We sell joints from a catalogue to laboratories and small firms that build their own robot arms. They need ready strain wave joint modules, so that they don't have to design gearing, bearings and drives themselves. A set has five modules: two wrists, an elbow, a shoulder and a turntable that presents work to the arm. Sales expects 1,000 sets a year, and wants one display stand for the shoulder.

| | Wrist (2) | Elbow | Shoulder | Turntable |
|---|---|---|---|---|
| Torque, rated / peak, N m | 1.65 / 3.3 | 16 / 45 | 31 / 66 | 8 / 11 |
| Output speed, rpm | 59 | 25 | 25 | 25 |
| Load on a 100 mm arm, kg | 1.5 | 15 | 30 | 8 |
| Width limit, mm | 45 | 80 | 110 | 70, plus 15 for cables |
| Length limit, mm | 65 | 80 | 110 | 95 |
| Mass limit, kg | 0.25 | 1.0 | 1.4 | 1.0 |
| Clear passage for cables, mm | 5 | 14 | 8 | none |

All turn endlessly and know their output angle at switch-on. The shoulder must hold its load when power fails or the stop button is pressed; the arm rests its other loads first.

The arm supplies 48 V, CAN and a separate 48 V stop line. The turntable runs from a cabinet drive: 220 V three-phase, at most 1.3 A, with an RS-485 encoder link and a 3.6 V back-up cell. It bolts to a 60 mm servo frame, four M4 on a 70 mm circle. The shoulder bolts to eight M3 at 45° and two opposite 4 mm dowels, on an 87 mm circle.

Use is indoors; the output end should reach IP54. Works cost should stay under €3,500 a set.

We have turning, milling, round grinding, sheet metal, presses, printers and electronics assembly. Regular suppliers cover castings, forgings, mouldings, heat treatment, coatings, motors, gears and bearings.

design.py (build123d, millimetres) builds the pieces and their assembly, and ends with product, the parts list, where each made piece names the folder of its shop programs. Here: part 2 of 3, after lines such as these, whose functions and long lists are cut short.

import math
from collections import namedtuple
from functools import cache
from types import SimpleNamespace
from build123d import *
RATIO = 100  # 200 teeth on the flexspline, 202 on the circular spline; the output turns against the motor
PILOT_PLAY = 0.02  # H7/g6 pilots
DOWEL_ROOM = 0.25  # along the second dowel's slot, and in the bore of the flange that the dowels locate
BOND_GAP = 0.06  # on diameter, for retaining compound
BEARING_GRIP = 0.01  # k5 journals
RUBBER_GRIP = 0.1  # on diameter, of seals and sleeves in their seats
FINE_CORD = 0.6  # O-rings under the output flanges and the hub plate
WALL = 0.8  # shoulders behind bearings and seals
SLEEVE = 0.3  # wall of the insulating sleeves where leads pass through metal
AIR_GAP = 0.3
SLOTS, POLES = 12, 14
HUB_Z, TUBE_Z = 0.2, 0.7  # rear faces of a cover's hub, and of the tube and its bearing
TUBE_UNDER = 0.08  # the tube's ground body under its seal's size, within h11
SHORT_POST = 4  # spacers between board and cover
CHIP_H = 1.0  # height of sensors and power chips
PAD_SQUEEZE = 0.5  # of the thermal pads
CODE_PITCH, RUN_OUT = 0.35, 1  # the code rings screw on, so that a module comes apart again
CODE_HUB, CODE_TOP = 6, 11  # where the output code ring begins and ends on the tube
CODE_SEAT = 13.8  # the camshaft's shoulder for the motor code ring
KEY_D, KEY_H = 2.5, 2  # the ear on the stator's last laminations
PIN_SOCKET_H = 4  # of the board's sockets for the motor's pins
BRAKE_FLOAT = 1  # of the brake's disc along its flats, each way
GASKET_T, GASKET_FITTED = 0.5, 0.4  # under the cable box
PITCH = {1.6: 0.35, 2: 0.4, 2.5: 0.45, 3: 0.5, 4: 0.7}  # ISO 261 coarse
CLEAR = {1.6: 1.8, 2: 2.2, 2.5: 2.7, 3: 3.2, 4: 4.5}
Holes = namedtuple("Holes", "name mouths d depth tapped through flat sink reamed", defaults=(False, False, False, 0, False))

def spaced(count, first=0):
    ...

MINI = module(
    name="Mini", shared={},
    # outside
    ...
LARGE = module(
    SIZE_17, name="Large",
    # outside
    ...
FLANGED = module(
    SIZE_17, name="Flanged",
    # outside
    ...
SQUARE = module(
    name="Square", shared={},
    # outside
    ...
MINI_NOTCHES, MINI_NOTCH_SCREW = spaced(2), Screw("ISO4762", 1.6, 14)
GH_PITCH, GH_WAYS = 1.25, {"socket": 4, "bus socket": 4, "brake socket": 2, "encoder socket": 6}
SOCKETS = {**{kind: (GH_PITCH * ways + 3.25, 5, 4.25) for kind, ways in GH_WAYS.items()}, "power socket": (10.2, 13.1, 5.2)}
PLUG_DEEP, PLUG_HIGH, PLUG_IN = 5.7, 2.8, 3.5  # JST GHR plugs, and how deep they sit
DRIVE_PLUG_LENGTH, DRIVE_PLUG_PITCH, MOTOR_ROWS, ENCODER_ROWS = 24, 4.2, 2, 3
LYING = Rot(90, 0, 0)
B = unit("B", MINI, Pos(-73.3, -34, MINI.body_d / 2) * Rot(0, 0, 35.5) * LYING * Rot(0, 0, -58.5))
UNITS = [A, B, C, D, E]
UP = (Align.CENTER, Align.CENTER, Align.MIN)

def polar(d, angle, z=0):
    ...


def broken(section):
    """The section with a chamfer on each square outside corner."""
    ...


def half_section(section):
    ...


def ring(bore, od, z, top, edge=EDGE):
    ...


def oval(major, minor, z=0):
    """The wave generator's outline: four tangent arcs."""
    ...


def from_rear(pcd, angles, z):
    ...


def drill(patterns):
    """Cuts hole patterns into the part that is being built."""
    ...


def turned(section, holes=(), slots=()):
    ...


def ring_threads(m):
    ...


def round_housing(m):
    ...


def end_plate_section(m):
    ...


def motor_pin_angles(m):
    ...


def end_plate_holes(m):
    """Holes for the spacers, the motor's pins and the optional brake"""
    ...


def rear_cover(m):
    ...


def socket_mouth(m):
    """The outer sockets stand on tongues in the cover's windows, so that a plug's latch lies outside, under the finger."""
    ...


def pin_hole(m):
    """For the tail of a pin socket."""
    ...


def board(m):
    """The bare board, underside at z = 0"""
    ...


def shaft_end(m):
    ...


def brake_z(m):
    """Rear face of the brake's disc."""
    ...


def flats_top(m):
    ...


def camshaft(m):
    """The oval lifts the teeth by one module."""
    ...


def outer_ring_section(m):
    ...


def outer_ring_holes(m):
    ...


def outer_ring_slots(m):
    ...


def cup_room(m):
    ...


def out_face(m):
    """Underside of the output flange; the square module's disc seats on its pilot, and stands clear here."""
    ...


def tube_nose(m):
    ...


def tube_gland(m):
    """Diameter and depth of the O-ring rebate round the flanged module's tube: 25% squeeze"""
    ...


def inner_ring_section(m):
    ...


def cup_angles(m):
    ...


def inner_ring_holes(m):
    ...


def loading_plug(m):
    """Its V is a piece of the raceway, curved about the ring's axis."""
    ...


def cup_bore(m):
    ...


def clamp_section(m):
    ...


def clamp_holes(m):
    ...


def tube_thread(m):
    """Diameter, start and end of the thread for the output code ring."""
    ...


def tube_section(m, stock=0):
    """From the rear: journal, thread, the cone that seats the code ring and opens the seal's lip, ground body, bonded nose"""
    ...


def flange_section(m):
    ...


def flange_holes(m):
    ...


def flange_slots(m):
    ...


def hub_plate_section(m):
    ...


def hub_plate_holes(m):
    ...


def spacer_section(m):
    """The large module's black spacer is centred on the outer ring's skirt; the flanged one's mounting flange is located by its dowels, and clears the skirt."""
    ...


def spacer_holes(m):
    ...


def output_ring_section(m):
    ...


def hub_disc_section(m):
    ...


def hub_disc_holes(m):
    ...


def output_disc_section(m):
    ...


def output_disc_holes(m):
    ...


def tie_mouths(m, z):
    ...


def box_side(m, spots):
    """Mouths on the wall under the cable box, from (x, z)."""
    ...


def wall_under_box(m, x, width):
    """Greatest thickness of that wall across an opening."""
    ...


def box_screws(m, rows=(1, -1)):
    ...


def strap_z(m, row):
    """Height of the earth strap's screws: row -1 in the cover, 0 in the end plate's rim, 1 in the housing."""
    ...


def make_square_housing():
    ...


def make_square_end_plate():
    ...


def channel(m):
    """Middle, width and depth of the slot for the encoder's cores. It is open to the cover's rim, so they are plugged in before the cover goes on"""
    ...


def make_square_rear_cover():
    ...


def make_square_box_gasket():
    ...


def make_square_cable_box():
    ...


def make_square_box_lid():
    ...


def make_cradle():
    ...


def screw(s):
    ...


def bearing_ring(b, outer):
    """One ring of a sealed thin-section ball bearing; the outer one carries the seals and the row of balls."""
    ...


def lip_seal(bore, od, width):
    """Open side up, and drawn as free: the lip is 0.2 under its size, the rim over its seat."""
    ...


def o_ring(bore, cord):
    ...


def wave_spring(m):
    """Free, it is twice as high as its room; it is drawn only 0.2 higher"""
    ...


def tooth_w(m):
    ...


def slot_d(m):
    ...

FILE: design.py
def stator(m):
    """The lamination stack: a yoke and twelve teeth with shoes."""
    with BuildPart() as part:
        revolve(half_section(ring(m.stator_bore, m.stator_d, m.stack_z, m.stack_top)), Axis.Z)
        with BuildSketch(Plane.XY.offset(m.stack_z)):
            Circle(slot_d(m) / 2)
            Circle(m.stator_bore / 2 + 0.6, mode=Mode.SUBTRACT)
            with PolarLocations(m.stator_d / 3, SLOTS):
                Rectangle(m.stator_d / 3, tooth_w(m), mode=Mode.SUBTRACT)
            with PolarLocations(m.stator_bore / 2, SLOTS, 180 / SLOTS):
                Rectangle(2, 1)
        extrude(amount=m.stack, mode=Mode.SUBTRACT)
        if m.tube_d:
            with Locations(polar(m.stator_d, m.key_at, m.stack_z)):
                Cylinder(KEY_D / 2 - 0.05, KEY_H, align=UP)
    return part.part


def winding(m):
    """Twelve tooth coils, linked at the rear. In the hollow modules they and the thermistor end in five pins, which plug into the board."""
    low, high, bore, od, waist = m.stack_z - m.end_turn, m.stack_top + m.end_turn, m.stator_bore + 1.6, m.stator_d - 2.8, slot_d(m) - 0.3
    with BuildPart() as part:
        revolve(half_section(broken([(bore, low, 0.6), (od, low), (od, m.stack_z - 0.2), (waist, m.stack_z - 0.2), (waist, high, 0.6), (bore, high, 0.6)])), Axis.Z)
        with Locations((0, 0, low + 0.8)):
            with PolarLocations(m.stator_d / 3, SLOTS, 180 / SLOTS):
                Box(m.stator_d / 3, 0.5, high - low, align=UP, mode=Mode.SUBTRACT)
        with Locations((0, 0, m.stack_z)):
            with PolarLocations(m.stator_d / 3, SLOTS):
                Box(m.stator_d / 3, tooth_w(m), m.stack, align=UP, mode=Mode.SUBTRACT)
        if m.tube_d:
            with Locations(*[polar(m.motor_pin_pcd, a, m.board_top + 1) for a in motor_pin_angles(m)]):
                Cylinder(m.motor_pin / 2, low - m.board_top - 0.5, align=UP)
    return part.part


def rotor(m):
    """Fourteen magnets on a steel ring."""
    od = m.stator_bore - 2 * AIR_GAP
    with BuildPart() as part:
        revolve(half_section(ring(m.rotor_bore, od, m.stack_z, m.stack_top)), Axis.Z)
        with Locations((0, 0, m.stack_z)):
            with PolarLocations(od / 2, POLES):
                Box(min((od - m.rotor_bore) / 2, 4), 0.6, m.stack, align=UP, mode=Mode.SUBTRACT)
    return part.part


def flexible_bearing(m):
    """The wave generator's thin ball bearing, oval as it sits on the cam, and 0.02 tight there."""
    major, minor = m.cam
    section = (m.cup_id - 0.04 - major) / 2
    race = 0.22 * section
    with BuildPart() as part:
        with BuildSketch():
            for grow, mode in ((section, Mode.ADD), (section - race, Mode.SUBTRACT), (race, Mode.ADD), (-BEARING_GRIP, Mode.SUBTRACT)):
                add(oval(major + 2 * grow, minor + 2 * grow), mode=mode)
        extrude(amount=m.gear_w)
        with Locations(*[(polar(major + section, a).X, polar(minor + section, a).Y, m.gear_w / 2) for a in spaced(m.balls, 7)]):
            Sphere(0.34 * section, rotation=(0, 0, 45))
    return part.part


def flexspline(m):
    """The cup is oval on the wave generator; it is drawn round at the major diameter, with a band for its 200 teeth"""
    od, base, boss = m.cup_id + 2 * m.cup_wall, m.cup_seat - m.cup_boss_t, m.cup_boss_d - PILOT_PLAY
    bore = cup_bore(m)
    return turned([(m.cup_id, m.gear_z), (m.band_d, m.gear_z), (m.band_d, m.gear_top), (od, m.gear_top + 0.8), (od, base - 0.3), (od - 1, base + m.cup_wall), (boss, base + m.cup_wall),
                   (boss, m.cup_seat - 0.2), (boss - 0.4, m.cup_seat), (bore, m.cup_seat), (bore, base), (m.cup_id - 0.8, base), (m.cup_id, base - 0.4)],
                  [Holes("screws", from_rear(m.cup_pcd, cup_angles(m), base), CLEAR[m.cup_screw.d], m.cup_boss_t)])


def lower_cord_bore(m):
    """The lower O-ring has a groove of its own, clear of the housing's pilot."""
    return m.boss_d + 2 * m.cord


def circular_spline(m):
    body, teeth, groove, floor = m.ring_bore - PILOT_PLAY, m.band_d + 0.1, lower_cord_bore(m), m.face + 0.75 * m.cord
    section = [(m.body_d, m.face), (m.body_d, m.rim_top), (body, m.rim_top), (body, m.gear_top, 0.3), (teeth, m.gear_top), (teeth, m.gear_z - 0.3), (m.boss_d, m.gear_z - 0.3),
               (m.boss_d, m.face), (groove, m.face, 0.1), (groove, floor), (groove + 3 * m.cord, floor), (groove + 3 * m.cord, m.face, 0.1)]
    holes = [Holes("ring screws", [(at + Vector(0, 0, m.rim_t), way) for at, way in ring_threads(m).mouths], CLEAR[m.ring_screw.d], m.rim_t)]
    with BuildPart() as part:
        revolve(half_section(broken(section)), Axis.Z)
        drill(holes)
        if m is FLANGED:  # a hole for the first dowel and a radial slot for the second
            (first, second), d = m.spline_pin_angles, m.spline_pin[0] + PILOT_PLAY
            with BuildSketch(Plane.XY.offset(m.face)):
                with Locations(polar(m.ring_pcd, first)):
                    Circle(d / 2)
                with Locations(Location(polar(m.ring_pcd, second), second)):
                    SlotCenterToCenter(DOWEL_ROOM, d)
            extrude(amount=m.rim_t, mode=Mode.SUBTRACT)
    return part.part


def rollers(m):
    """Rollers that lean in and out by turns, with spacers between them; they are loose, and drawn as one ring"""
    with BuildPart() as part:
        revolve(half_section(ring(m.race_d - 0.45 * m.roller, m.race_d + 0.45 * m.roller, -0.22 * m.roller, 0.22 * m.roller, 0)), Axis.Z)
        with Locations(*[Rot(0, 0, a) * Pos(m.race_d / 2, 0, 0) * Rot(0, 45 - 90 * (k % 2), 0) for k, a in enumerate(spaced(m.rollers))]):
            Cylinder(m.roller / 2 - 0.005, m.roller - 0.2)
    return part.part


def pin(m):
    """Free, it is 0.2 over its hole and slit; it is drawn as fitted"""
    return turned(ring(0.5 * m.pin_d, m.pin_d, 0, m.pin_length, 0.08 * m.pin_d))


def motor_code_ring(m):
    """A ring of 1.28 mm poles on a cup, in one plane with the output's ring. The field of such fine poles has died away at the output's sensor.
    In size 17 the cup is of non-magnetic steel, so that it doesn't short the field of the thin two-pole ring that it covers."""
    hub, end = m.rear.bore + 1.8, shaft_end(m)
    return turned(broken([(m.code_thread, end), (m.code_d[1], end), (m.code_d[1], m.code_z), (m.code_d[2], m.code_z), (m.code_d[2], end + 0.6), (hub, end + 0.6),
                          (hub, CODE_SEAT), (m.code_thread, CODE_SEAT)]))


def output_code_ring(m):
    """A two-pole ring on a threaded hub, which seats on the tube's cone."""
    (thread, _, end), hub = tube_thread(m), m.tube_d + 0.6
    return turned(broken([(thread, CODE_HUB), (hub, CODE_HUB), (hub, m.code_z), (m.code_d[0], m.code_z), (m.code_d[0], CODE_TOP), (m.tube_d - TUBE_UNDER, CODE_TOP), (thread, end)]))


def post_sizes(m, long):
    """Thread, body length, stud length and tapped depth of a hexagon spacer."""
    d = (m.board_screw if m is SQUARE else m.cover_screw).d
    return (d, m.post_h, m.post_thread, 4.6) if long else (d, SHORT_POST, m.board_t + 3, 3.4)


def post(m, long):
    """Stud toward -z, as a screw's."""
    d, length, stud, depth = post_sizes(m, long)
    with BuildPart() as part:
        with BuildSketch():
            RegularPolygon(m.post_af / 2, 6, major_radius=False, rotation=30)
        extrude(amount=length)
        with Locations((0, 0, -stud)):
            Cylinder(d / 2, stud, align=UP)
        with Locations((0, 0, length - depth)):
            Cylinder(d / 2, depth, align=UP, mode=Mode.SUBTRACT)
    return part.part


def thermal_pad(m):
    with BuildPart() as part:
        Box(*m.pad, m.under_board - CHIP_H + PAD_SQUEEZE, align=UP)
    return part.part


@cache
def socket(kind):
    """Mouth at x = 0, facing +x; it stands on z = 0."""
    across, deep, high = SOCKETS[kind]
    with BuildPart() as part:
        Box(deep, across, high, align=(Align.MAX, Align.CENTER, Align.MIN))
        with Locations((0, 0, 0.5)):
            Box(PLUG_IN, across - 2.05, high - 1.45, align=(Align.MAX, Align.CENTER, Align.MIN), mode=Mode.SUBTRACT)
    return part.part


@cache
def plug(kind):
    """The plug for that socket: nose at x = 0, leads toward +x, with its latch and a window for each contact."""
    across = SOCKETS[kind][0] - 2.05
    with BuildPart() as part:
        Box(PLUG_DEEP, across, PLUG_HIGH, align=(Align.MIN, Align.CENTER, Align.CENTER))
        with Locations((PLUG_DEEP, 0, PLUG_HIGH / 2)):
            Box(PLUG_DEEP - PLUG_IN - 0.1, across / 2, 1.1, align=(Align.MAX, Align.CENTER, Align.MIN))
        with GridLocations(0, GH_PITCH, 1, GH_WAYS[kind]):
            Box(3, 0.6, 1.2, mode=Mode.SUBTRACT)
    return part.part


def pin_socket_d(m):
    return m.motor_pin + 0.9


def pin_socket(m):
    """A spring contact in a brass barrel, with a funnel for the pin and a tail through the board."""
    tail = pin_hole(m) - 0.2
    return turned(broken([(0, -m.board_t), (tail, -m.board_t), (tail, 0), (pin_socket_d(m), 0), (pin_socket_d(m), PIN_SOCKET_H, 0), (m.motor_pin, PIN_SOCKET_H, 0.3), (m.motor_pin, 0.5), (0, 0.5)]))


def brake_body(m):
    """Coil pot, armature and cover plate, held apart by three sleeves."""
    pot, plate = m.plate_back - m.brake_coil, brake_z(m) - m.brake_leaf
    mouths = from_rear(m.brake_pcd, m.brake_screws, plate)
    with BuildPart() as part:
        revolve(half_section(broken([(m.rear.bore + 4, pot - m.brake_leaf), (m.brake_d, pot - m.brake_leaf), (m.brake_d, pot - 0.1), (m.brake_d - 1, pot - 0.1), (m.brake_d - 1, pot), (m.brake_d, pot),
                                     (m.brake_d, m.plate_back), (m.rear.od + 4.04, m.plate_back), (m.rear.od + 4.04, m.spring_z - WALL - 0.2), (m.rear.bore + 4, m.spring_z - WALL - 0.2)])), Axis.Z)
        revolve(half_section(ring(m.rear.bore + 4, m.brake_d, plate, brake_z(m))), Axis.Z)
        with Locations(*[at for at, _ in mouths]):
            Cylinder(1.8, 3 * m.brake_leaf, align=UP)
        drill([Holes("screws", mouths, CLEAR[m.brake_screw.d], m.plate_back - plate)])
    return part.part


def brake_disc(m):
    """The friction disc slides on the camshaft's two flats, so that the armature clamps it against the cover plate and both faces hold."""
    z, hub, od, air = brake_z(m), m.rear.bore + 3, m.brake_pcd - 4.4, 0.1
    low, high = CODE_SEAT + BRAKE_FLOAT, flats_top(m) - BRAKE_FLOAT
    with BuildPart() as part:
        revolve(half_section(broken([(0, low), (hub, low), (hub, z + air), (od, z + air), (od, z + m.brake_leaf - air), (hub, z + m.brake_leaf - air), (hub, high), (0, high)])), Axis.Z)
        with BuildSketch():
            Circle(m.rear.bore / 2)
            Rectangle(m.rear.bore, m.brake_flats + BOND_GAP, mode=Mode.INTERSECT)
        extrude(amount=m.plate_back, mode=Mode.SUBTRACT)
    return part.part


def sleeve_sizes(m):
    """Bore, outside diameter and length."""
    if m is SQUARE:
        return m.window_d - 2 * SLEEVE, m.window_d, round(wall_under_box(m, m.phase_hole[0], 0))
    return m.motor_pin, m.motor_pin + 2 * SLEEVE, m.plate_in - m.plate_back


def lead_sleeve(m):
    bore, od, length = sleeve_sizes(m)
    return turned(ring(bore, od + RUBBER_GRIP, 0, length, 0))


def grommet(m, cable_d):
    """The sleeve that box and lid squeeze on a cable, drawn as free; outside the box it tapers to a bend guard"""
    od = cable_d + 2 * m.grommet_wall
    return turned([(cable_d, -m.guard), (od - 1, -m.guard), (od, -1), (od, m.clamp_wall), (cable_d, m.clamp_wall)])


def drive_plug_side(rows):
    return rows * DRIVE_PLUG_PITCH + 1.6


def drive_plug(rows):
    """The plug at the end of one of the square module's cables: tail at x = 0, lying on z = 0"""
    side = drive_plug_side(rows)
    with BuildPart() as part:
        Box(DRIVE_PLUG_LENGTH, side, side, align=(Align.MIN, Align.CENTER, Align.MIN))
        with Locations(Plane((DRIVE_PLUG_LENGTH, 0, side / 2), x_dir=(0, 1, 0), z_dir=(1, 0, 0))):
            with GridLocations(DRIVE_PLUG_PITCH, DRIVE_PLUG_PITCH, rows, rows):
                Hole(1.5, 8)
    return part.part


@cache
def make_earth_lug():
    with BuildPart() as part:
        with BuildSketch():
            Circle(2.75)
            Rectangle(2.4, 7, align=(Align.CENTER, Align.MAX))
            Circle(1.6, mode=Mode.SUBTRACT)
        extrude(amount=SQUARE.lug_t)
        with Locations((0, -5.5, 0)):
            Box(2.4, 3, 2, align=UP)
    return part.part


# ---------------------------------------------------------------- the made pieces

@cache
def make_mini_housing():
    return round_housing(MINI)


@cache
def make_mini_end_plate():
    return turned(end_plate_section(MINI), end_plate_holes(MINI))


@cache
def make_mini_rear_cover():
    return rear_cover(MINI)


@cache
def make_mini_tube():
    return turned(tube_section(MINI))


@cache
def make_mini_camshaft():
    return camshaft(MINI)


@cache
def make_mini_outer_ring():
    return turned(outer_ring_section(MINI), outer_ring_holes(MINI), outer_ring_slots(MINI))


@cache
def make_mini_inner_ring():
    return turned(inner_ring_section(MINI), inner_ring_holes(MINI))


@cache
def make_mini_loading_plug():
    return loading_plug(MINI)


@cache
def make_mini_clamp_ring():
    return turned(clamp_section(MINI), clamp_holes(MINI))


@cache
def make_mini_driver_board():
    return board(MINI)


@cache
def make_mini_output_flange():
    return turned(flange_section(MINI), flange_holes(MINI), flange_slots(MINI))


@cache
def make_large_housing():
    return round_housing(LARGE)


@cache
def make_size_17_end_plate():
    return turned(end_plate_section(LARGE), end_plate_holes(LARGE))


@cache
def make_large_rear_cover():
    return rear_cover(LARGE)


@cache
def make_large_tube():
    return turned(tube_section(LARGE))


@cache
def make_large_camshaft():
    return camshaft(LARGE)


@cache
def make_large_outer_ring():
    return turned(outer_ring_section(LARGE), outer_ring_holes(LARGE), outer_ring_slots(LARGE))


@cache
def make_large_inner_ring():
    return turned(inner_ring_section(LARGE), inner_ring_holes(LARGE))


@cache
def make_size_17_loading_plug():
    return loading_plug(LARGE)


@cache
def make_size_17_clamp_ring():
    return turned(clamp_section(LARGE), clamp_holes(LARGE))


@cache
def make_size_17_driver_board():
    return board(LARGE)


@cache
def make_large_output_flange():
    return turned(flange_section(LARGE), flange_holes(LARGE), flange_slots(LARGE))


@cache
def make_large_hub_plate():
    return turned(hub_plate_section(LARGE), hub_plate_holes(LARGE))


@cache
def make_large_spacer_ring():
    return turned(spacer_section(LARGE), spacer_holes(LARGE))


@cache
def make_flanged_housing():
    return round_housing(FLANGED)


@cache
def make_flanged_rear_cover():
    return rear_cover(FLANGED)


@cache
def make_flanged_tube():
    return turned(tube_section(FLANGED))


@cache
def make_flanged_camshaft():
    return camshaft(FLANGED)


@cache
def make_flanged_outer_ring():
    return turned(outer_ring_section(FLANGED), outer_ring_holes(FLANGED), outer_ring_slots(FLANGED))


@cache
def make_flanged_inner_ring():
    return turned(inner_ring_section(FLANGED), inner_ring_holes(FLANGED))


@cache
def make_flanged_mounting_flange():
    return turned(spacer_section(FLANGED), spacer_holes(FLANGED))


@cache
def make_flanged_output_ring():
    return turned(output_ring_section(FLANGED), flange_holes(FLANGED))


@cache
def make_flanged_hub_disc():
    return turned(hub_disc_section(FLANGED), hub_disc_holes(FLANGED))


@cache
def make_square_camshaft():
    return camshaft(SQUARE)


@cache
def make_square_outer_ring():
    return turned(outer_ring_section(SQUARE), outer_ring_holes(SQUARE), outer_ring_slots(SQUARE))


@cache
def make_square_inner_ring():
    return turned(inner_ring_section(SQUARE), inner_ring_holes(SQUARE))


@cache
def make_square_loading_plug():
    return loading_plug(SQUARE)


@cache
def make_square_clamp_ring():
    return turned(clamp_section(SQUARE), clamp_holes(SQUARE))


@cache
def make_square_encoder_board():
    return board(SQUARE)


@cache
def make_square_output_disc():
    return turned(output_disc_section(SQUARE), output_disc_holes(SQUARE))


# ---------------------------------------------------------------- where each part of a module sits

FLIP = Rot(180, 0, 0)


def circle(pcd, angles, z, turn=Rot(0, 0, 0)):
    return [Rot(0, 0, a) * Pos(pcd / 2, 0, z) * turn for a in angles]


def socket_place(m, angle):
    return Rot(0, 0, angle) * Pos(socket_mouth(m), 0, m.board_top)


def inner_socket_place(m):
    """The brake's socket stands on its board, the encoder's hangs under it; a finger reaches both once the cover is off."""
    _, angle, mouth = m.inner_socket
    return Rot(0, 0, angle) * (Pos(mouth, 0, m.board_z) * FLIP if m is SQUARE else Pos(mouth, 0, m.board_top))


def box_frame(m):
    return Pos(0, -m.side / 2, m.box_z) * LYING


def strap_frame(m):
    """On the side opposite the cable box."""
    return Rot(0, 0, 180) * Pos(0, -m.side / 2, strap_z(m, 0)) * LYING


def seated_plug(m):
    seat = socket_place(m, m.sockets[0][1]) if m is MINI else inner_socket_place(m)
    return seat * Pos(-PLUG_IN, 0, 0.5 + PLUG_HIGH / 2)


# The loose ends of the leads
FREE_PLUGS = {"B": Pos(-33.5, -16.5, 29) * Rot(0, 0, 35) * Rot(0, -15, 0) * Rot(90, 0, 0), "D": Pos(43.8, -58, 1.15) * Rot(0, 0, 60) * Rot(0, -35, 0)}
DRIVE_PLUGS = [Pos(10, 150, 0) * Rot(0, 0, 180), Pos(10, 130, 0) * Rot(0, 0, 180)]


def places(u):
    """Part: (its body, the places of its copies)."""
    m, here, level = u.m, [Pos()], lambda z: [Pos(0, 0, z)]
    rebate = 0.375 * m.cord
    fixed = {
        "housing": here, "front bearing outer": level(m.front_z), "stator": here, "winding": here, "rear bearing outer": level(m.rear_z),
        "wave spring": level(m.spring_z - 0.1), "end plate": level(m.housing_z - LARGE.housing_z if m is FLANGED else 0), "lower O-ring": level(m.face + rebate), "circular spline": here,
        "upper O-ring": level(m.rim_top + rebate), "outer ring": here, "lip seal": [Pos(0, 0, m.lip_top) * FLIP],
        "loading plug": circle(m.race_d, [m.plug_at], m.race_z, Rot(0, 90, 0)), "plug pin": circle(m.race_d + 2 * m.pin_out, [m.plug_at], m.ring_z),
        "ring screw": circle(m.ring_pcd, m.ring_angles, m.ring_top - m.ring_sink), "long spacer": circle(m.post_pcd, m.post_angles, m.plate_back, FLIP), "rear cover": here}
    motor = {"camshaft": here, "rotor": here, "front bearing inner": level(m.front_z), "rear bearing inner": level(m.rear_z), "flexible bearing": level(m.gear_z)}
    output = {"inner ring": here, "flexspline": here, "clamp ring": level(m.clamp_z), "flexspline screw": circle(m.cup_pcd, cup_angles(m), m.clamp_z, FLIP)}
    if m.seal_w:
        fixed |= {"shaft seal": level(m.seal_z)}
    if m is not MINI:
        fixed |= {m.inner_socket[0]: [inner_socket_place(m)]}
    if m.tube_d:
        fixed |= {"driver board": level(m.board_z), "short spacer": circle(m.post_pcd, m.post_angles, m.board_z, FLIP), "thermal pad": circle(m.pad_pcd, [m.pad_at], m.floor_top - PAD_SQUEEZE),
                  "cover screw": circle(m.post_pcd, m.post_angles, m.foot, FLIP), "lead sleeve": circle(m.motor_pin_pcd, motor_pin_angles(m), m.plate_back),
                  "pin socket": circle(m.motor_pin_pcd, motor_pin_angles(m), m.board_top), "tube bearing outer": level(TUBE_Z)}
        for kind, angle in m.sockets:
            fixed.setdefault(kind, []).append(socket_place(m, angle))
        motor |= {"tube seal": level(m.gear_top - m.tube_seal[1]), "motor code ring": here}
        output |= {"tube": here, "tube bearing inner": level(TUBE_Z), "output code ring": here, "output screw": circle(m.out_pcd, spaced(4), m.top - m.out_sink)}
    if m is not FLANGED:
        output |= {"pilot O-ring": level(out_face(m) - 0.375 * FINE_CORD)}
    if m is MINI:
        fixed |= {"notch screw": circle(m.ring_pcd, MINI_NOTCHES, m.ring_top - m.ring_sink), "plug": [seated_plug(m), u.at.inverse() * FREE_PLUGS[u.letter]]}
        output |= {"output flange": here}
    if m is LARGE:
        fixed |= {"spacer ring": here}
        output |= {"hub plate": here, "hub O-ring": level(m.inner_top - 0.375 * FINE_CORD), "output flange": here}
    if m is FLANGED:
        fixed |= {"mounting flange": here, "brake body": here, "brake screw": circle(m.brake_pcd, m.brake_screws, brake_z(m) - m.brake_leaf, FLIP),
                  "brake plug": [seated_plug(m)], "spline dowel": circle(m.ring_pcd, m.spline_pin_angles, m.face + 0.2)}
        motor |= {"brake disc": here}
        output |= {"output ring": here, "hub disc": here, "tube O-ring": level(m.disc_z - tube_gland(m)[1] / 2),
                   "hub screw": circle(m.disc_pcd, m.disc_angles, m.disc_top - m.disc_screw.d)}
    if m is SQUARE:
        box, earth = box_frame(m), Pos(m.earth[0], m.earth[1] - m.box_z, 0)
        fixed |= {"encoder board": level(m.board_z), "board screw": circle(m.post_pcd, m.post_angles, m.board_z, FLIP), "tie screw": [Pos(at) * FLIP for at, _ in tie_mouths(m, m.notch_h)],
                  "box gasket": [box * Pos(0, 0, (GASKET_FITTED - GASKET_T) / 2)], "cable box": [box * Pos(0, 0, GASKET_FITTED)],
                  "box lid": [box * Pos(0, 0, m.box_depth)], "lid screw": [box * Pos(x, y, m.box_depth + m.lid_t - m.lid_sink) for x, y in box_screws(m)],
                  "power grommet": [box * Pos(-m.box_w / 2, m.power_z - m.box_z, m.box_depth) * Rot(0, 90, 0)],
                  "signal grommet": [box * Pos(-m.box_w / 2, m.signal_z - m.box_z, m.box_depth) * Rot(0, 90, 0)],
                  "lead sleeve": [Pos(at) * Rot(-90, 0, 0) for at, _ in box_side(m, [m.phase_hole])], "board plug": [seated_plug(m)],
                  "drive plug": [u.at.inverse() * DRIVE_PLUGS[0]], "encoder plug": [u.at.inverse() * DRIVE_PLUGS[1]], "earth lug": [box * earth], "earth washer": [box * earth * Pos(0, 0, m.lug_t)],
                  "earth screw": [box * earth * Pos(0, 0, m.lug_t + m.earth_washer[2])],
                  "earth strap": [strap_frame(m)], "strap screw": [strap_frame(m) * Pos(0, row * m.strap_pitch, m.strap_t) for row in (-1, 0, 1)]}
        motor |= {"magnet": level(m.code_z)}
        output |= {"output disc": here}
    bodies = (("table", u.at, fixed), (f"{u.letter} motor", u.at, motor), (f"{u.letter} output", u.out, output), (f"{u.letter} rollers", u.at, {"rollers": level(m.race_z)}))
    return {part: (body, [frame * spot for spot in spots]) for body, frame, parts in bodies for part, spots in parts.items()}


def piece_name(m, part):
    return f"{m.shared.get(part, m.name)} {part}"


Copy = namedtuple("Copy", "name piece letter part body place")


@cache
def all_copies():
    found = []
    for u in UNITS:
        for part, (body, spots) in places(u).items():
            piece = piece_name(u.m, part)
            for spot in spots:
                found.append(Copy(f"{piece}-{sum(c.piece == piece for c in found) + 1}", piece, u.letter, part, body, spot))
    return found


def copies(piece, shape):
    return [c.place * shape for c in all_copies() if c.piece == piece]


def names(u, *parts):
    return [c.name for part in parts for c in all_copies() if (c.letter, c.part) == (u.letter, part)]


def point(frame, *xyz):
    return [round(v, 3) for v in (frame * Pos(*xyz)).position]


def heading(frame, *xyz):
    return [round(v, 6) for v in ((frame * Pos(*xyz)).position - frame.position).normalized()]


# ---------------------------------------------------------------- pieces, joins and order of assembly

def pieces(m):
    """The entries of one type under "pieces"."""
    def made(part, material, finish):
        return {"folder": piece_name(m, part).lower().replace(" ", "_"), "material": material, "finish": finish}

    def bought(name, material, finish, grams, **more):
        return {"bought": name, "material": material, "finish": finish, "grams": grams, **more}

    def fastener(s, finish):
        return {"bought": f"{s.standard} M{s.d}x{s.length}", "finish": finish}

    def spacer(long):
        d, length, stud, depth = post_sizes(m, long)
        return bought(f"hexagon spacer M{d}x{length}, male-female", "brass C360", "brass", round(0.0055 * m.post_af ** 2 * (length + 1), 1), threads=[
            {"male": True, "d": d, "pitch": PITCH[d], "from": [0, 0, 0], "to": [0, 0, -stud]},
            {"male": False, "d": d, "pitch": PITCH[d], "from": [0, 0, length], "to": [0, 0, length - depth]}])

    def ball_bearing(b, share):
        return bought(f"ball bearing {b.number}-2RS {b.bore}x{b.od}x{b.width}", "bearing steel 100Cr6", "steel", round(share * BEARING_GRAMS[b.number], 1))

    def seal(bore, od, width):
        return bought(f"rotary shaft seal {bore:g}x{od:g}x{width:g} NBR", "rubber NBR", "black rubber", round(0.001 * (od ** 2 - bore ** 2) * width, 1))

    def cord_ring(bore, cord):
        return {"bought": f"ORING {bore:g}x{cord:g}", "material": "rubber NBR"}

    def code_ring(name, grams, d, start, end, magnetic=True):
        hub, material = ("steel", "steel C45") if magnetic else ("non-magnetic stainless", "stainless steel 303")
        return bought(f"magnetic encoder ring, {name}, on {hub} hub M{d:g}x{CODE_PITCH}", material, "dark grey", grams,
                      threads=[{"male": False, "d": d, "pitch": CODE_PITCH, "from": [0, 0, start], "to": [0, 0, end]}])

    def gh_socket(kind):
        return bought(f"socket JST SM0{GH_WAYS[kind]}B-GHS-TB, 1 A", "PA6", "white plastic", 0.2)

    g, alu, hard_alu, race = GRAMS[m.name], "aluminium 6061-T6", "aluminium 7075-T6", "bearing steel 100Cr6"
    gear = f"strain wave gear set size {m.gear_size}, {RATIO}:1, 200/202 teeth, cup and rim to drawing"
    motor = f"frameless torque motor {m.stator_d}x{m.stack}, {SLOTS} slots {POLES} poles, {MOTORS[m.name]}"
    table = {
        "housing": made("housing", alu if m is SQUARE else hard_alu, "nickel"), "end plate": made("end plate", alu, "nickel" if m is SQUARE else "aluminium"),
        "rear cover": made("rear cover", alu, "aluminium"), "camshaft": made("camshaft", "wear steel 450 HB" if m.seal_w else "alloy steel 42CrMo4", "steel"),
        "outer ring": made("outer ring", race, "blackened steel"), "inner ring": made("inner ring", race, "blackened steel" if m in (MINI, SQUARE) else "steel"),
        "loading plug": made("loading plug", race, "blackened steel"), "clamp ring": made("clamp ring", "stainless steel 304", "stainless steel"),
        "stator": bought(f"stator of {motor}", "electrical steel M270-35A", "dark steel", g["stator"]), "winding": bought(f"stator of {motor}", "copper", "copper", g["winding"]),
        "rotor": bought(f"magnet rotor of {motor}", "steel C45", "nickel", g["rotor"]),
        "flexible bearing": bought(gear, race, "steel", g["flexible bearing"]), "flexspline": bought(gear, "alloy steel 42CrMo4", "steel", g["flexspline"]),
        "circular spline": bought(gear, "alloy steel 42CrMo4", "steel", g["circular spline"]),
        "rollers": bought(f"crossed roller set, {m.rollers} rollers {m.roller} mm with spacers", race, "steel", round(0.0062 * m.rollers * m.roller ** 3, 1)),
        "front bearing inner": ball_bearing(m.front, 0.4), "front bearing outer": ball_bearing(m.front, 0.6), "rear bearing inner": ball_bearing(m.rear, 0.4), "rear bearing outer": ball_bearing(m.rear, 0.6),
        "wave spring": {"bought": f"wave spring washer for bearing {m.rear.number}, strip {m.spring_t}, free height 1.4", "material": "spring steel", "finish": "steel", "flexible": True},
        "lip seal": seal(m.inner_d, m.lip_od, m.lip_w), "lower O-ring": cord_ring(lower_cord_bore(m), m.cord), "upper O-ring": cord_ring(m.ring_bore, m.cord),
        "plug pin": {"bought": f"spring pin ISO 8752, {m.pin_d} x {m.pin_length}", "material": "spring steel", "finish": "blackened steel"},
        "flexspline screw": fastener(m.cup_screw, "blackened steel"), "ring screw": fastener(m.ring_screw, "blackened steel"),
        "long spacer": spacer(True), "lead sleeve": {"bought": "silicone grommet sleeve {:g}x{:g}x{:g}".format(*sleeve_sizes(m)), "material": "silicone", "finish": "white rubber"}}
    if m.seal_w:
        table |= {"shaft seal": seal(m.front.bore, m.front.od, m.seal_w)}
    if m is not MINI:
        table |= {m.inner_socket[0]: gh_socket(m.inner_socket[0])}
    if m.tube_d:
        table |= {
            "tube bearing inner": ball_bearing(m.tube_bearing, 0.4), "tube bearing outer": ball_bearing(m.tube_bearing, 0.6),
            "pin socket": bought(f"pin socket Mill-Max for {m.motor_pin} mm motor pins, {4.5 if m is MINI else 15} A", "brass C360", "gold", round(0.02 * pin_socket_d(m) ** 2, 2)),
            "tube": made("tube", "stainless steel 420", "stainless steel"), "driver board": made("driver board", "FR4", "green"), "tube seal": seal(m.tube_d, *m.tube_seal),
            "output screw": fastener(m.out_screw, "blackened steel" if m is FLANGED else "stainless steel"), "cover screw": fastener(m.cover_screw, "blackened steel"), "short spacer": spacer(False),
            "motor code ring": code_ring(f"{m.code_d[2]} mm, {m.pole_pairs} pole pairs", g["code rings"][0], m.code_thread, shaft_end(m), CODE_SEAT - RUN_OUT, magnetic=m is MINI),
            "output code ring": code_ring(f"{m.code_d[0]} mm, two poles, N42H", g["code rings"][1], tube_thread(m)[0], CODE_HUB, tube_thread(m)[2] - RUN_OUT),
            "thermal pad": bought(f"thermal gap pad {m.pad[0]}x{m.pad[1]}, 3 W/mK", "silicone", "#7fa6c9 rubber", round(0.009 * m.pad[0] * m.pad[1], 1))}
        table |= {kind: bought("socket Amass XT30PW-M, 15 A", "PA6", "yellow plastic", 1.2) if kind == "power socket" else gh_socket(kind) for kind, _ in m.sockets}
    if m is not FLANGED:
        table |= {"pilot O-ring": cord_ring(m.pilot_d, FINE_CORD)}
    if m is MINI:
        table |= {"output flange": made("output flange", hard_alu, "aluminium"), "notch screw": fastener(MINI_NOTCH_SCREW, "blackened steel"), "plug": bought("48 V supply and bus plug JST GHR-04V-S, 1 A", "PA6", "white plastic", 0.1)}
    if m is LARGE:
        table |= {"output flange": made("output flange", hard_alu, "aluminium"), "hub plate": made("hub plate", "alloy steel 42CrMo4", "nickel"), "spacer ring": made("spacer ring", hard_alu, "black anodised"),
                  "hub O-ring": cord_ring(cup_room(m), FINE_CORD)}
    if m is FLANGED:
        brake = "spring-applied holding brake 46 mm, 0.8 N m, 48 V 5 W"
        table |= {"mounting flange": made("mounting flange", hard_alu, "nickel"), "output ring": made("output ring", hard_alu, "nickel"),
                  "hub disc": made("hub disc", hard_alu, "#6b654a anodised"), "hub screw": fastener(m.disc_screw, "stainless steel"), "brake screw": fastener(m.brake_screw, "blackened steel"),
                  "brake body": bought(brake, "mild steel S235", "zinc steel", 70), "brake disc": bought(brake, "steel C45", "dark grey", 12), "tube O-ring": cord_ring(tube_nose(m), m.cord),
                  "brake plug": bought("brake plug JST GHR-02V-S, 1 A", "PA6", "white plastic", 0.1), "spline dowel": {"bought": "ISO2338 {}x{}".format(*m.spline_pin)}}
    if m is SQUARE:
        table |= {"output disc": made("output disc", "stainless steel 303", "stainless steel"), "encoder board": made("encoder board", "FR4", "green"),
                  "cable box": made("cable box", alu, "nickel"), "box lid": made("box lid", alu, "nickel"),  # plated, so that the earth reaches them
                  "magnet": {"bought": "MAGNET {}x{}".format(*m.magnet)},  # magnetised across its diameter
                  "earth washer": {"bought": "serrated lock washer DIN 6798 A {}x{}x{}".format(*m.earth_washer), "material": "spring steel", "finish": "zinc steel"},
                  "board screw": fastener(m.board_screw, "zinc steel"), "tie screw": fastener(m.tie_screw, "blackened steel"), "lid screw": fastener(m.lid_screw, "blackened steel"),
                  "earth strap": made("earth strap", "copper", "tin"), "strap screw": fastener(m.strap_screw, "zinc steel"),
                  "earth screw": fastener(m.earth_screw, "zinc steel"), "earth lug": bought("ring terminal M3 for the earth wire", "copper", "tin", 0.2),
                  "drive plug": bought("motor plug TE Mini Mate-N-Lok, four-way, 600 V 9 A", "PA6", "white plastic", 3),
                  "encoder plug": bought("encoder plug TE Mini Mate-N-Lok, nine-way", "PA6", "white plastic", 5),
                  "board plug": bought("plug JST GHR-06V-S, 1 A", "PA6", "white plastic", 0.1), "box gasket": made("box gasket", "rubber NBR", "black rubber"),
                  "power grommet": bought(f"cable clamp sleeve with bend guard for {m.power_d} mm cable", "rubber NBR", "black rubber", 0.3),
                  "signal grommet": bought(f"cable clamp sleeve with bend guard for {m.signal_d} mm cable", "rubber NBR", "black rubber", 0.3)}
    return {piece_name(m, part): entry for part, entry in table.items()}

BEARING_GRAMS = {"MR117": 0.7, "6700": 1.9, "6701": 3.1, "6702": 3.6, "6703": 4, "6704": 5.9, "6705": 7.1, "6706": 8.3}
# Through the gear at 70%, and with the drag of seals and bearings, the rated torques ask 0.03, 0.30, 0.51 and 0.14 N m of the motors
MOTORS = {"Mini": "48 V, 0.045 N m rated, 0.06 peak at 1.2 A, with thermistor and plug pins", "Large": "48 V, 0.4 N m rated, 0.8 peak at 8 A, with thermistor and plug pins",
          "Flanged": "48 V, 0.55 N m rated, 1.1 peak at 10 A, with thermistor and plug pins", "Square": "220 V, 0.15 N m rated at 1 A, 0.19 peak at 1.3 A, potted, with thermal cut-out"}
GRAMS = {"Mini": {"stator": 19, "winding": 14, "rotor": 6, "flexible bearing": 2.2, "flexspline": 3, "circular spline": 17, "code rings": (3.5, 1.8)},
         "Large": {"stator": 67, "winding": 55, "rotor": 21, "flexible bearing": 20, "flexspline": 18, "circular spline": 70, "code rings": (8, 2.8)},
         "Flanged": {"stator": 95, "winding": 71, "rotor": 30, "flexible bearing": 20, "flexspline": 23, "circular spline": 76, "code rings": (8, 3.6)},
         "Square": {"stator": 42, "winding": 55, "rotor": 21, "flexible bearing": 7, "flexspline": 7, "circular spline": 60}}


def joins(u):
    # The flexible bearing is pressed on with retaining compound, against the gear's thrust
    pairs = [("stator", "housing", "glue"), ("rotor", "camshaft", "glue"), ("front bearing outer", "housing", "glue"), ("front bearing inner", "camshaft", "press"),
             ("rear bearing inner", "camshaft", "press"), ("flexible bearing", "camshaft", "press"), ("shaft seal", "housing", "press"), ("lip seal", "outer ring", "press"),
             ("plug pin", "outer ring", "press"), ("tube seal", "camshaft", "press"), ("tube", "output flange", "glue"), ("tube", "hub disc", "glue"),
             ("tube bearing outer", "rear cover", "press"), ("spline dowel", "mounting flange", "press"), ("thermal pad", "rear cover", "glue"), ("magnet", "camshaft", "glue"),
             *[(kind, "driver board", "solder") for kind in ("socket", "power socket", "bus socket", "brake socket", "pin socket")], ("encoder socket", "encoder board", "solder"),
             ("brake plug", "brake socket", "press"), ("board plug", "encoder socket", "press"), ("lead sleeve", "end plate" if u.m.tube_d else "housing", "press"),
             ("power grommet", "cable box", "clamp"), ("signal grommet", "cable box", "clamp")]
    found = [[a, b, how] for first, second, how in pairs for a in names(u, first) for b in names(u, second)]
    return found + [[seated, seat, "press"] for seated, seat in zip(names(u, "plug"), names(u, "socket"))]


def order(u):
    """Shaft, end plate, output bearing, flange, board and cover are each built aside, and then go into the housing."""
    m, front, rear = u.m, heading(u.at, 0, 0, 1), heading(u.at, 0, 0, -1)

    def put(way, *parts, travel=m.top):
        found = [f"@{u.letter} {part[1:]}" for part in parts if part[0] == "@"] + names(u, *parts)
        return [{"put": found, "from": way, "travel": travel} if way else {"put": found}] if found else []

    def each(way, *parts):
        return [step for part in parts for step in put(way, part)]

    def group(name, steps):
        return [{"group": f"{u.letter} {name}", "steps": steps}]

    side = heading(u.at, *polar(2, m.plug_at))
    # Each bearing is pressed on by its inner ring: the front one aside, the rear one after the stator, with the cam standing on the press's table
    aside = group("shaft", put(None, "camshaft") + put(front, "front bearing inner", "front bearing outer") + each(rear, "rotor", "magnet") + put(front, "tube seal"))
    aside += group("plate", put(None, "end plate") + put(front, "wave spring") + (put(rear, "lead sleeve") if m.tube_d else []))
    aside += group("bearing", put(None, "outer ring") + each(front, "lip seal", "inner ring") + [{"put": names(u, "rollers"), "in_place": "threaded"}] + put(side, "loading plug", travel=15)
                   + put(rear, "plug pin") + each(front, "hub O-ring", "hub plate", "pilot O-ring", "output disc") + each(rear, "flexspline", "clamp ring", "flexspline screw"))
    steps = put(None, "housing") + put(rear, "@shaft") + put(rear, "stator", "winding") + put(rear, "rear bearing inner", "rear bearing outer") + each(rear, "@plate", "long spacer")
    steps += each(front, "shaft seal", "flexible bearing", "lower O-ring", "circular spline", "spacer ring", "mounting flange", "spline dowel", "upper O-ring", "@bearing", "ring screw", "notch screw")
    if m.tube_d:
        aside += group("flange", put(None, "output flange", "hub disc") + each(rear, "tube", "tube O-ring"))
        aside += group("board", put(None, "driver board") + put(front, "socket", "power socket", "bus socket", "brake socket", "pin socket"))
        aside += group("cover", put(None, "rear cover") + put(front, "thermal pad") + put(front, "tube bearing outer", "tube bearing inner"))
        steps += each(front, "output ring", "@flange", "output screw", "hub screw") + put(rear, "brake body", "brake disc")
        steps += each(rear, "brake screw", "motor code ring", "output code ring", "@board", "short spacer")
        steps += put(heading(u.at * seated_plug(m), 1, 0, 0), "brake plug", travel=15) + each(rear, "@cover", "cover screw")
        steps += [{"put": [name], "from": heading(u.at * seated_plug(m), 1, 0, 0), "travel": 15} for name in names(u, "plug")[:1]]
    else:
        outward = heading(u.at, 0, -1, 0)
        aside += group("board", put(None, "encoder board") + put(rear, "encoder socket"))
        steps += each(rear, "@board", "board screw") + put(outward, "board plug", travel=15) + each(rear, "rear cover", "tie screw")
        steps += each(heading(u.at, 0, 1, 0), "earth strap", "strap screw")
        steps += each(outward, "lead sleeve", "earth lug", "earth washer", "earth screw", "box gasket", "cable box", "power grommet", "signal grommet", "box lid", "lid screw")
    loose = names(u, "plug")[1:] + names(u, "drive plug", "encoder plug")
    return aside + group("module", steps) + put([0, 0, 1], "@module") + [{"put": [name], "from": [0, 0, 1], "travel": 10} for name in loose]


def joints(u):
    axis = {"type": "hinge", "on": "table", "axis": heading(u.at, 0, 0, 1)}
    return [{"name": u.letter, "moves": f"{u.letter} output", "at": point(u.at, 0, 0, u.m.race_z), **axis},
            {"name": f"{u.letter} motor", "moves": f"{u.letter} motor", "at": point(u.at, 0, 0, u.m.stack_top), **axis},
            {"name": f"{u.letter} rollers", "moves": f"{u.letter} rollers", "at": point(u.at, 0, 0, u.m.race_z), **axis}]


# ---------------------------------------------------------------- cables
#
# Rails, and what hangs on them:
#   B, D  48 V from the robot (24 to 48 V, 1 A at most) and CAN come down the four leads to the driver board, whose six 100 V
#         transistors feed three of the motor's pins (1.2 A peak). The other two pins bring the thermistor to the controller.
#   A, C  48 V, 6 A at most, at the XT30 socket; CAN and the stop line in and out at the two small sockets. Six 100 V transistors feed
#         the motor's pins (10 A peak). C's brake, 48 V 0.1 A, hangs between the stop line and a low-side switch, by two leads and a plug.
#   Stop  The robot's stop button opens the stop line, a 48 V feed of its own. That disables the gate drivers of A and C and closes C's brake,
#         whatever a lowering load feeds back into the power rail; their bus and sensors run on. B and D take their supply through the same button.
#         The robot's supply has the fuse, and the shunt regulator that burns what the motors feed back.
#   On each driver board a converter makes 12 V, 20 mA for the gate drivers; a second one 5 V, 130 mA for the motor's angle sensor, and
#   from that 3.3 V for the controller, the CAN transceiver and the output's angle sensor. The sensors face their rings and need no cable.
#   E     220 V three-phase, 1 A rated and limited to 1.3 A, and earth come down the orange cable from an outside servo drive.
#         5 V, 50 mA, an RS-485 pair and the drive's 3.6 V cell, on which the encoder counts turns while the power is off, go down the green one.

PHASE_COLOURS = ("red", "yellow", "blue")
LEAD_COLOURS, LEAD_D = ("red", "black", "yellow", "#1f3a4a"), 0.9
THIN_WIRE = 0.5
LEAD_SPREAD = {"B": 0.9, "D": 1.6}
LEAD_WAYS = {"B": [(-50, -27, 16), (-44, -17, 6), (-33, -8, 2.5), (-22, -6, 2), (-11, -5, 7), (-2, -6, 19), (2, -8, 31), (-1, -10, 37.5), (-10, -11, 37.5), (-21, -10.5, 34)],
             "D": [(91, -37, 6), (92, -45, 2.5), (97, -52.5, 1.6), (107, -58, 1.6), (114, -56, 3), (114, -46, 7.5), (107, -35, 12), (97, -25, 12), (80, -19, 12), (62, -22, 15), (49.5, -33, 15), (46.5, -45, 11)]}
POWER_WAY = [(110, 38, 16), (114, 52, 38), (125, 60, 53), (133, 76, 86), (129, 84, 104), (117, 92, 114), (99, 100, 118), (61, 112, 109), (25, 125, 80), (15, 150, 35), (45, 180, 4),
             (150, 200, 3.3), (305, 227, 3.3), (350, 205, 3.3), (330, 168, 3.3), (272, 167, 3.3), (150, 160, 3.3), (50, 150, 4.5)]
SIGNAL_WAY = [(108, 40, 24), (112, 62, 30), (140, 85, 22), (200, 120, 4), (254, 140, 3), (320, 135, 3), (345, 165, 9.6), (299, 188, 3), (240, 180, 10), (190, 146, 27), (146, 130, 46), (107, 130, 65), (69, 130, 86),
              (30, 120, 92), (12, 100, 60), (30, 88, 16), (62, 100, 3), (62, 124, 3), (35, 130, 6)]


def wire(frame, d, colour, *stops):
    """stops: (point, direction) in that frame."""
    return {"d": d, "finish": f"{colour} rubber", "through": [["table", point(frame, *at), heading(frame, *way)] for at, way in stops]}


def loose_wire(d, colour, start, way_points, end):
    """From one fixed (point, direction) to another, smoothly through points on the table."""
    spots = [Vector(*p) for p in (start[0], *way_points, end[0])]
    middle = [(b, (b - a).normalized() + (c - b).normalized()) for a, b, c in zip(spots, spots[1:], spots[2:])]
    return wire(Pos(), d, colour, start, *middle, end)


def lead_tail(kind, k):
    """Where lead k leaves its plug."""
    return PLUG_DEEP, GH_PITCH * (k - (GH_WAYS[kind] - 1) / 2), 0


def brake_leads(u):
    """From the brake's coil, in a slack bow, to its plug"""
    m, found = u.m, []
    kind, angle, mouth = m.inner_socket
    tail, low, high, bend = mouth + PLUG_DEEP - PLUG_IN, seated_plug(m).position.Z, m.plate_back - 2, 2
    for k, colour in enumerate(("red", "black")):
        y = lead_tail(kind, k)[1]
        found.append(wire(u.at * Rot(0, 0, angle), THIN_WIRE, colour, ((m.brake_d / 2, y, high), (1, 0, 0)), ((tail - bend, y - 6, (low + high) / 2 + bend), (0, 0, -1)),
                          ((tail + bend, y, low + bend), (0, 0, -1)), ((tail, y, low), (-1, 0, 0))))
    return found


def pigtail(u):
    """The four leads of a miniature, lightly twisted, from its socket to the loose plug."""
    seated, loose, found = u.at * seated_plug(u.m), FREE_PLUGS[u.letter], []
    spots = [Vector(*p) for p in LEAD_WAYS[u.letter]]
    for k, colour in enumerate(LEAD_COLOURS):
        tail, way = lead_tail("socket", k), []
        for i, p in enumerate(spots):
            along = (spots[min(i + 1, len(spots) - 1)] - spots[max(i - 1, 0)]).normalized()
            across = along.cross(Vector(0, 1, 0) if u is B else Vector(0, 0, 1)).normalized()
            way.append(p + across.rotate(Axis((0, 0, 0), along), 90 * k + 25 * i) * min(LEAD_SPREAD[u.letter], p.Z - LEAD_D / 2))
        found.append(loose_wire(LEAD_D, colour, (point(seated, *tail), heading(seated, 1, 0, 0)), way, (point(loose, *tail), heading(loose, -1, 0, 0))))
    return found


def square_wiring(u):
    """Both sheaths end in their rooms of the box; their cores go on to the winding, the earth lug and the encoder's plug"""
    m, found = u.m, []
    wall, middle, inside = -m.side / 2, -m.side / 2 - m.box_depth, m.clamp_wall - m.box_w / 2
    power_end, signal_end = inside + 3, inside + 1.5
    right, inward, up, down = (1, 0, 0), (0, 1, 0), (0, 0, 1), (0, 0, -1)
    for d, z, end, colour, way, spot, rows in ((m.power_d, m.power_z, power_end, "#ee8a5c", POWER_WAY, DRIVE_PLUGS[0], MOTOR_ROWS),
                                               (m.signal_d, m.signal_z, signal_end, "#2f8a3e", SIGNAL_WAY, DRIVE_PLUGS[1], ENCODER_ROWS)):
        out = heading(u.at, -1, 0, 0)
        cable = loose_wire(d, colour, (point(u.at, -m.box_w / 2 - m.guard, middle, z), out), way, (point(spot, 0, 0, drive_plug_side(rows) / 2), heading(spot, 1, 0, 0)))
        cable["through"].insert(0, ["table", point(u.at, end, middle, z), out])
        found.append(cable)
    bend = 3 * m.core_d
    for colour, (a, b, _) in zip(PHASE_COLOURS, [polar(1.16 * m.core_d, angle) for angle in spaced(3)]):
        x, y, low, high = m.phase_hole[0] - b, middle + 1.6 + a, m.power_z + b, m.phase_hole[1] - a
        through = wall + sleeve_sizes(m)[2]
        found.append(wire(u.at, m.core_d, colour, ((power_end, y, low), right), ((x - bend, y, low), right), ((x, y, low + bend), up), ((x, y, high - bend), up), ((x, y + bend, high), inward),
                          ((x, through, high), inward), ((x, through + bend, high + bend), up), ((x, through + bend, m.stack_z - m.end_turn), up)))
    # The earth core is as thick as the others, and lies in a bow, so that it would part last
    found.append(wire(u.at, m.core_d, "#9bc53d", ((power_end, middle - 1.5, m.power_z), right), ((0.5, middle - 2.6, m.power_z - 2.6), right), ((5, middle - 2.6, m.power_z + 1.5), up),
                      ((m.earth[0], wall - 1.2, m.earth[1] - 7), up)))
    seated = seated_plug(m)
    for k, colour in enumerate(("red", "black", "white", "blue", "brown", "grey")):
        x, shift = channel(m)[0] + 0.5 + 0.7 * (k % 2), 0.6 * (k // 2 - 1)
        found.append(wire(u.at, THIN_WIRE, colour, ((signal_end, middle + 0.5 - 0.7 * (k % 2), m.signal_z - 1.5 + shift), right), ((x, middle + 2.5, m.signal_z - 2.5 + shift), (0, 1, -1)),
                          ((x, wall, m.box_z + 1.1 + shift), inward), ((x, wall + 3 + shift, m.box_z - 2), down), ((x, -m.stator_d / 2, m.channel_z + shift), (0, 1, -1)),
                          (point(seated, *lead_tail(m.inner_socket[0], k)), inward)))
    return found


if __name__ == "__main__":
    assembly = Compound(children=[
        Pos(0, 0, 0) * make_cradle(),  # Cradle-1
        *copies("Mini housing", make_mini_housing()),  # Mini housing
        *copies("Mini front bearing outer", bearing_ring(MINI.front, True)),  # Mini front bearing outer
        *copies("Mini front bearing inner", bearing_ring(MINI.front, False)),  # Mini front bearing inner
        *copies("Mini stator", stator(MINI)),  # Mini stator
        *copies("Mini winding", winding(MINI)),  # Mini winding
        *copies("Mini camshaft", make_mini_camshaft()),  # Mini camshaft
        *copies("Mini rotor", rotor(MINI)),  # Mini rotor
        *copies("Mini rear bearing outer", bearing_ring(MINI.rear, True)),  # Mini rear bearing outer
        *copies("Mini rear bearing inner", bearing_ring(MINI.rear, False)),  # Mini rear bearing inner
        *copies("Mini wave spring", wave_spring(MINI)),  # Mini wave spring
        *copies("Mini end plate", make_mini_end_plate()),  # Mini end plate
        *copies("Mini flexible bearing", flexible_bearing(MINI)),  # Mini flexible bearing
        *copies("Mini lower O-ring", o_ring(lower_cord_bore(MINI), MINI.cord)),  # Mini lower O-ring
        *copies("Mini circular spline", circular_spline(MINI)),  # Mini circular spline
        *copies("Mini upper O-ring", o_ring(MINI.ring_bore, MINI.cord)),  # Mini upper O-ring
        *copies("Mini outer ring", make_mini_outer_ring()),  # Mini outer ring
        *copies("Mini lip seal", lip_seal(MINI.inner_d, MINI.lip_od, MINI.lip_w)),  # Mini lip seal
        *copies("Mini inner ring", make_mini_inner_ring()),  # Mini inner ring
        *copies("Mini rollers", rollers(MINI)),  # Mini rollers
        *copies("Mini loading plug", make_mini_loading_plug()),  # Mini loading plug
        *copies("Mini plug pin", pin(MINI)),  # Mini plug pin
        *copies("Mini flexspline", flexspline(MINI)),  # Mini flexspline
        *copies("Mini clamp ring", make_mini_clamp_ring()),  # Mini clamp ring
        *copies("Mini flexspline screw", screw(MINI.cup_screw)),  # Mini flexspline screw
        *copies("Mini ring screw", screw(MINI.ring_screw)),  # Mini ring screw
        *copies("Mini long spacer", post(MINI, True)),  # Mini long spacer
        *copies("Mini rear cover", make_mini_rear_cover()),  # Mini rear cover
        *copies("Mini lead sleeve", lead_sleeve(MINI)),  # Mini lead sleeve
        *copies("Mini tube", make_mini_tube()),  # Mini tube
        *copies("Mini tube seal", lip_seal(MINI.tube_d, *MINI.tube_seal)),  # Mini tube seal
        *copies("Mini tube bearing outer", bearing_ring(MINI.tube_bearing, True)),  # Mini tube bearing outer
        *copies("Mini tube bearing inner", bearing_ring(MINI.tube_bearing, False)),  # Mini tube bearing inner
        *copies("Mini output screw", screw(MINI.out_screw)),  # Mini output screw
        *copies("Mini motor code ring", motor_code_ring(MINI)),  # Mini motor code ring
        *copies("Mini output code ring", output_code_ring(MINI)),  # Mini output code ring
        *copies("Mini driver board", make_mini_driver_board()),  # Mini driver board
        *copies("Mini short spacer", post(MINI, False)),  # Mini short spacer
        *copies("Mini thermal pad", thermal_pad(MINI)),  # Mini thermal pad
        *copies("Mini cover screw", screw(MINI.cover_screw)),  # Mini cover screw
        *copies("Mini output flange", make_mini_output_flange()),  # Mini output flange
        *copies("Mini pilot O-ring", o_ring(MINI.pilot_d, FINE_CORD)),  # Mini pilot O-ring
        *copies("Mini notch screw", screw(MINI_NOTCH_SCREW)),  # Mini notch screw
        *copies("Mini socket", socket("socket")),  # Mini socket
        *copies("Mini pin socket", pin_socket(MINI)),  # Mini pin socket
        *copies("Mini plug", plug("socket")),  # Mini plug
        *copies("Large housing", make_large_housing()),  # Large housing
        *copies("Size 17 front bearing outer", bearing_ring(LARGE.front, True)),  # Size 17 front bearing outer
        *copies("Size 17 front bearing inner", bearing_ring(LARGE.front, False)),  # Size 17 front bearing inner
        *copies("Large stator", stator(LARGE)),  # Large stator
        *copies("Large winding", winding(LARGE)),  # Large winding
        *copies("Large camshaft", make_large_camshaft()),  # Large camshaft
        *copies("Large rotor", rotor(LARGE)),  # Large rotor
        *copies("Size 17 rear bearing outer", bearing_ring(LARGE.rear, True)),  # Size 17 rear bearing outer
        *copies("Size 17 rear bearing inner", bearing_ring(LARGE.rear, False)),  # Size 17 rear bearing inner
        *copies("Size 17 wave spring", wave_spring(LARGE)),  # Size 17 wave spring
        *copies("Size 17 end plate", make_size_17_end_plate()),  # Size 17 end plate
        *copies("Size 17 flexible bearing", flexible_bearing(LARGE)),  # Size 17 flexible bearing
        *copies("Size 17 lower O-ring", o_ring(lower_cord_bore(LARGE), LARGE.cord)),  # Size 17 lower O-ring
        *copies("Large circular spline", circular_spline(LARGE)),  # Large circular spline
        *copies("Size 17 upper O-ring", o_ring(LARGE.ring_bore, LARGE.cord)),  # Size 17 upper O-ring
        *copies("Large outer ring", make_large_outer_ring()),  # Large outer ring
        *copies("Size 17 lip seal", lip_seal(LARGE.inner_d, LARGE.lip_od, LARGE.lip_w)),  # Size 17 lip seal
        *copies("Large inner ring", make_large_inner_ring()),  # Large inner ring
        *copies("Size 17 rollers", rollers(LARGE)),  # Size 17 rollers
        *copies("Size 17 loading plug", make_size_17_loading_plug()),  # Size 17 loading plug
        *copies("Large plug pin", pin(LARGE)),  # Large plug pin
        *copies("Large flexspline", flexspline(LARGE)),  # Large flexspline
        *copies("Size 17 clamp ring", make_size_17_clamp_ring()),  # Size 17 clamp ring
        *copies("Size 17 flexspline screw", screw(LARGE.cup_screw)),  # Size 17 flexspline screw
        *copies("Large ring screw", screw(LARGE.ring_screw)),  # Large ring screw
        *copies("Large long spacer", post(LARGE, True)),  # Large long spacer
        *copies("Large rear cover", make_large_rear_cover()),  # Large rear cover
        *copies("Size 17 lead sleeve", lead_sleeve(LARGE)),  # Size 17 lead sleeve
        *copies("Large tube", make_large_tube()),  # Large tube
        *copies("Large tube seal", lip_seal(LARGE.tube_d, *LARGE.tube_seal)),  # Large tube seal
        *copies("Large tube bearing outer", bearing_ring(LARGE.tube_bearing, True)),  # Large tube bearing outer
        *copies("Large tube bearing inner", bearing_ring(LARGE.tube_bearing, False)),  # Large tube bearing inner
        *copies("Large output screw", screw(LARGE.out_screw)),  # Large output screw
        *copies("Size 17 motor code ring", motor_code_ring(LARGE)),  # Size 17 motor code ring
        *copies("Large output code ring", output_code_ring(LARGE)),  # Large output code ring
        *copies("Size 17 driver board", make_size_17_driver_board()),  # Size 17 driver board
        *copies("Size 17 short spacer", post(LARGE, False)),  # Size 17 short spacer
        *copies("Size 17 thermal pad", thermal_pad(LARGE)),  # Size 17 thermal pad
        *copies("Size 17 cover screw", screw(LARGE.cover_screw)),  # Size 17 cover screw
        *copies("Large spacer ring", make_large_spacer_ring()),  # Large spacer ring
        *copies("Large hub plate", make_large_hub_plate()),  # Large hub plate
        *copies("Large hub O-ring", o_ring(cup_room(LARGE), FINE_CORD)),  # Large hub O-ring
        *copies("Large pilot O-ring", o_ring(LARGE.pilot_d, FINE_CORD)),  # Large pilot O-ring
        *copies("Large output flange", make_large_output_flange()),  # Large output flange
        *copies("Size 17 power socket", socket("power socket")),  # Size 17 power socket
        *copies("Size 17 bus socket", socket("bus socket")),  # Size 17 bus socket
        *copies("Size 17 brake socket", socket("brake socket")),  # Size 17 brake socket
        *copies("Size 17 pin socket", pin_socket(LARGE)),  # Size 17 pin socket
        *copies("Flanged housing", make_flanged_housing()),  # Flanged housing
        *copies("Flanged stator", stator(FLANGED)),  # Flanged stator
        *copies("Flanged winding", winding(FLANGED)),  # Flanged winding
        *copies("Size 17 shaft seal", lip_seal(FLANGED.front.bore, FLANGED.front.od, FLANGED.seal_w)),  # Size 17 shaft seal
        *copies("Flanged camshaft", make_flanged_camshaft()),  # Flanged camshaft
        *copies("Flanged rotor", rotor(FLANGED)),  # Flanged rotor
        *copies("Flanged circular spline", circular_spline(FLANGED)),  # Flanged circular spline
        *copies("Flanged outer ring", make_flanged_outer_ring()),  # Flanged outer ring
        *copies("Flanged inner ring", make_flanged_inner_ring()),  # Flanged inner ring
        *copies("Flanged plug pin", pin(FLANGED)),  # Flanged plug pin
        *copies("Flanged flexspline", flexspline(FLANGED)),  # Flanged flexspline
        *copies("Flanged ring screw", screw(FLANGED.ring_screw)),  # Flanged ring screw
        *copies("Flanged long spacer", post(FLANGED, True)),  # Flanged long spacer
        *copies("Flanged rear cover", make_flanged_rear_cover()),  # Flanged rear cover
        *copies("Flanged tube", make_flanged_tube()),  # Flanged tube
        *copies("Flanged tube seal", lip_seal(FLANGED.tube_d, *FLANGED.tube_seal)),  # Flanged tube seal
        *copies("Flanged tube bearing outer", bearing_ring(FLANGED.tube_bearing, True)),  # Flanged tube bearing outer
        *copies("Flanged tube bearing inner", bearing_ring(FLANGED.tube_bearing, False)),  # Flanged tube bearing inner
        *copies("Flanged output screw", screw(FLANGED.out_screw)),  # Flanged output screw
        *copies("Flanged output code ring", output_code_ring(FLANGED)),  # Flanged output code ring
        *copies("Flanged mounting flange", make_flanged_mounting_flange()),  # Flanged mounting flange
        *copies("Flanged spline dowel", turned(ring(0, FLANGED.spline_pin[0], 0, FLANGED.spline_pin[1], 0.3))),  # Flanged spline dowel
        *copies("Flanged output ring", make_flanged_output_ring()),  # Flanged output ring
        *copies("Flanged hub disc", make_flanged_hub_disc()),  # Flanged hub disc
        *copies("Flanged tube O-ring", o_ring(tube_nose(FLANGED), FLANGED.cord)),  # Flanged tube O-ring
        *copies("Flanged hub screw", screw(FLANGED.disc_screw)),  # Flanged hub screw
        *copies("Flanged brake body", brake_body(FLANGED)),  # Flanged brake body
        *copies("Flanged brake disc", brake_disc(FLANGED)),  # Flanged brake disc
        *copies("Flanged brake screw", screw(FLANGED.brake_screw)),  # Flanged brake screw
        *copies("Flanged brake plug", plug("brake socket")),  # Flanged brake plug
        *copies("Square housing", make_square_housing()),  # Square housing
        *copies("Square front bearing outer", bearing_ring(SQUARE.front, True)),  # Square front bearing outer
        *copies("Square front bearing inner", bearing_ring(SQUARE.front, False)),  # Square front bearing inner
        *copies("Square stator", stator(SQUARE)),  # Square stator
        *copies("Square winding", winding(SQUARE)),  # Square winding
        *copies("Square shaft seal", lip_seal(SQUARE.front.bore, SQUARE.front.od, SQUARE.seal_w)),  # Square shaft seal
        *copies("Square camshaft", make_square_camshaft()),  # Square camshaft
        *copies("Square rotor", rotor(SQUARE)),  # Square rotor
        *copies("Square rear bearing outer", bearing_ring(SQUARE.rear, True)),  # Square rear bearing outer
        *copies("Square rear bearing inner", bearing_ring(SQUARE.rear, False)),  # Square rear bearing inner
        *copies("Square wave spring", wave_spring(SQUARE)),  # Square wave spring
        *copies("Square end plate", make_square_end_plate()),  # Square end plate
        *copies("Square flexible bearing", flexible_bearing(SQUARE)),  # Square flexible bearing
        *copies("Square lower O-ring", o_ring(lower_cord_bore(SQUARE), SQUARE.cord)),  # Square lower O-ring
        *copies("Square circular spline", circular_spline(SQUARE)),  # Square circular spline
        *copies("Square upper O-ring", o_ring(SQUARE.ring_bore, SQUARE.cord)),  # Square upper O-ring
        *copies("Square outer ring", make_square_outer_ring()),  # Square outer ring
        *copies("Square lip seal", lip_seal(SQUARE.inner_d, SQUARE.lip_od, SQUARE.lip_w)),  # Square lip seal
        *copies("Square inner ring", make_square_inner_ring()),  # Square inner ring
        *copies("Square rollers", rollers(SQUARE)),  # Square rollers
        *copies("Square loading plug", make_square_loading_plug()),  # Square loading plug
        *copies("Square plug pin", pin(SQUARE)),  # Square plug pin
        *copies("Square flexspline", flexspline(SQUARE)),  # Square flexspline
        *copies("Square clamp ring", make_square_clamp_ring()),  # Square clamp ring
        *copies("Square flexspline screw", screw(SQUARE.cup_screw)),  # Square flexspline screw
        *copies("Square ring screw", screw(SQUARE.ring_screw)),  # Square ring screw
        *copies("Square long spacer", post(SQUARE, True)),  # Square long spacer
        *copies("Square rear cover", make_square_rear_cover()),  # Square rear cover
        *copies("Square lead sleeve", lead_sleeve(SQUARE)),  # Square lead sleeve
        *copies("Square output disc", make_square_output_disc()),  # Square output disc
        *copies("Square pilot O-ring", o_ring(SQUARE.pilot_d, FINE_CORD)),  # Square pilot O-ring
        *copies("Square magnet", turned(ring(0, SQUARE.magnet[0], 0, SQUARE.magnet[1]))),  # Square magnet
        *copies("Square encoder board", make_square_encoder_board()),  # Square encoder board
        *copies("Square board screw", screw(SQUARE.board_screw)),  # Square board screw
        *copies("Square encoder socket", socket("encoder socket")),  # Square encoder socket
        *copies("Square board plug", plug("encoder socket")),  # Square board plug
        *copies("Square tie screw", screw(SQUARE.tie_screw)),  # Square tie screw
        *copies("Square box gasket", make_square_box_gasket()),  # Square box gasket
        *copies("Square cable box", make_square_cable_box()),  # Square cable box
        *copies("Square box lid", make_square_box_lid()),  # Square box lid
        *copies("Square lid screw", screw(SQUARE.lid_screw)),  # Square lid screw
        *copies("Square power grommet", grommet(SQUARE, SQUARE.power_d)),  # Square power grommet
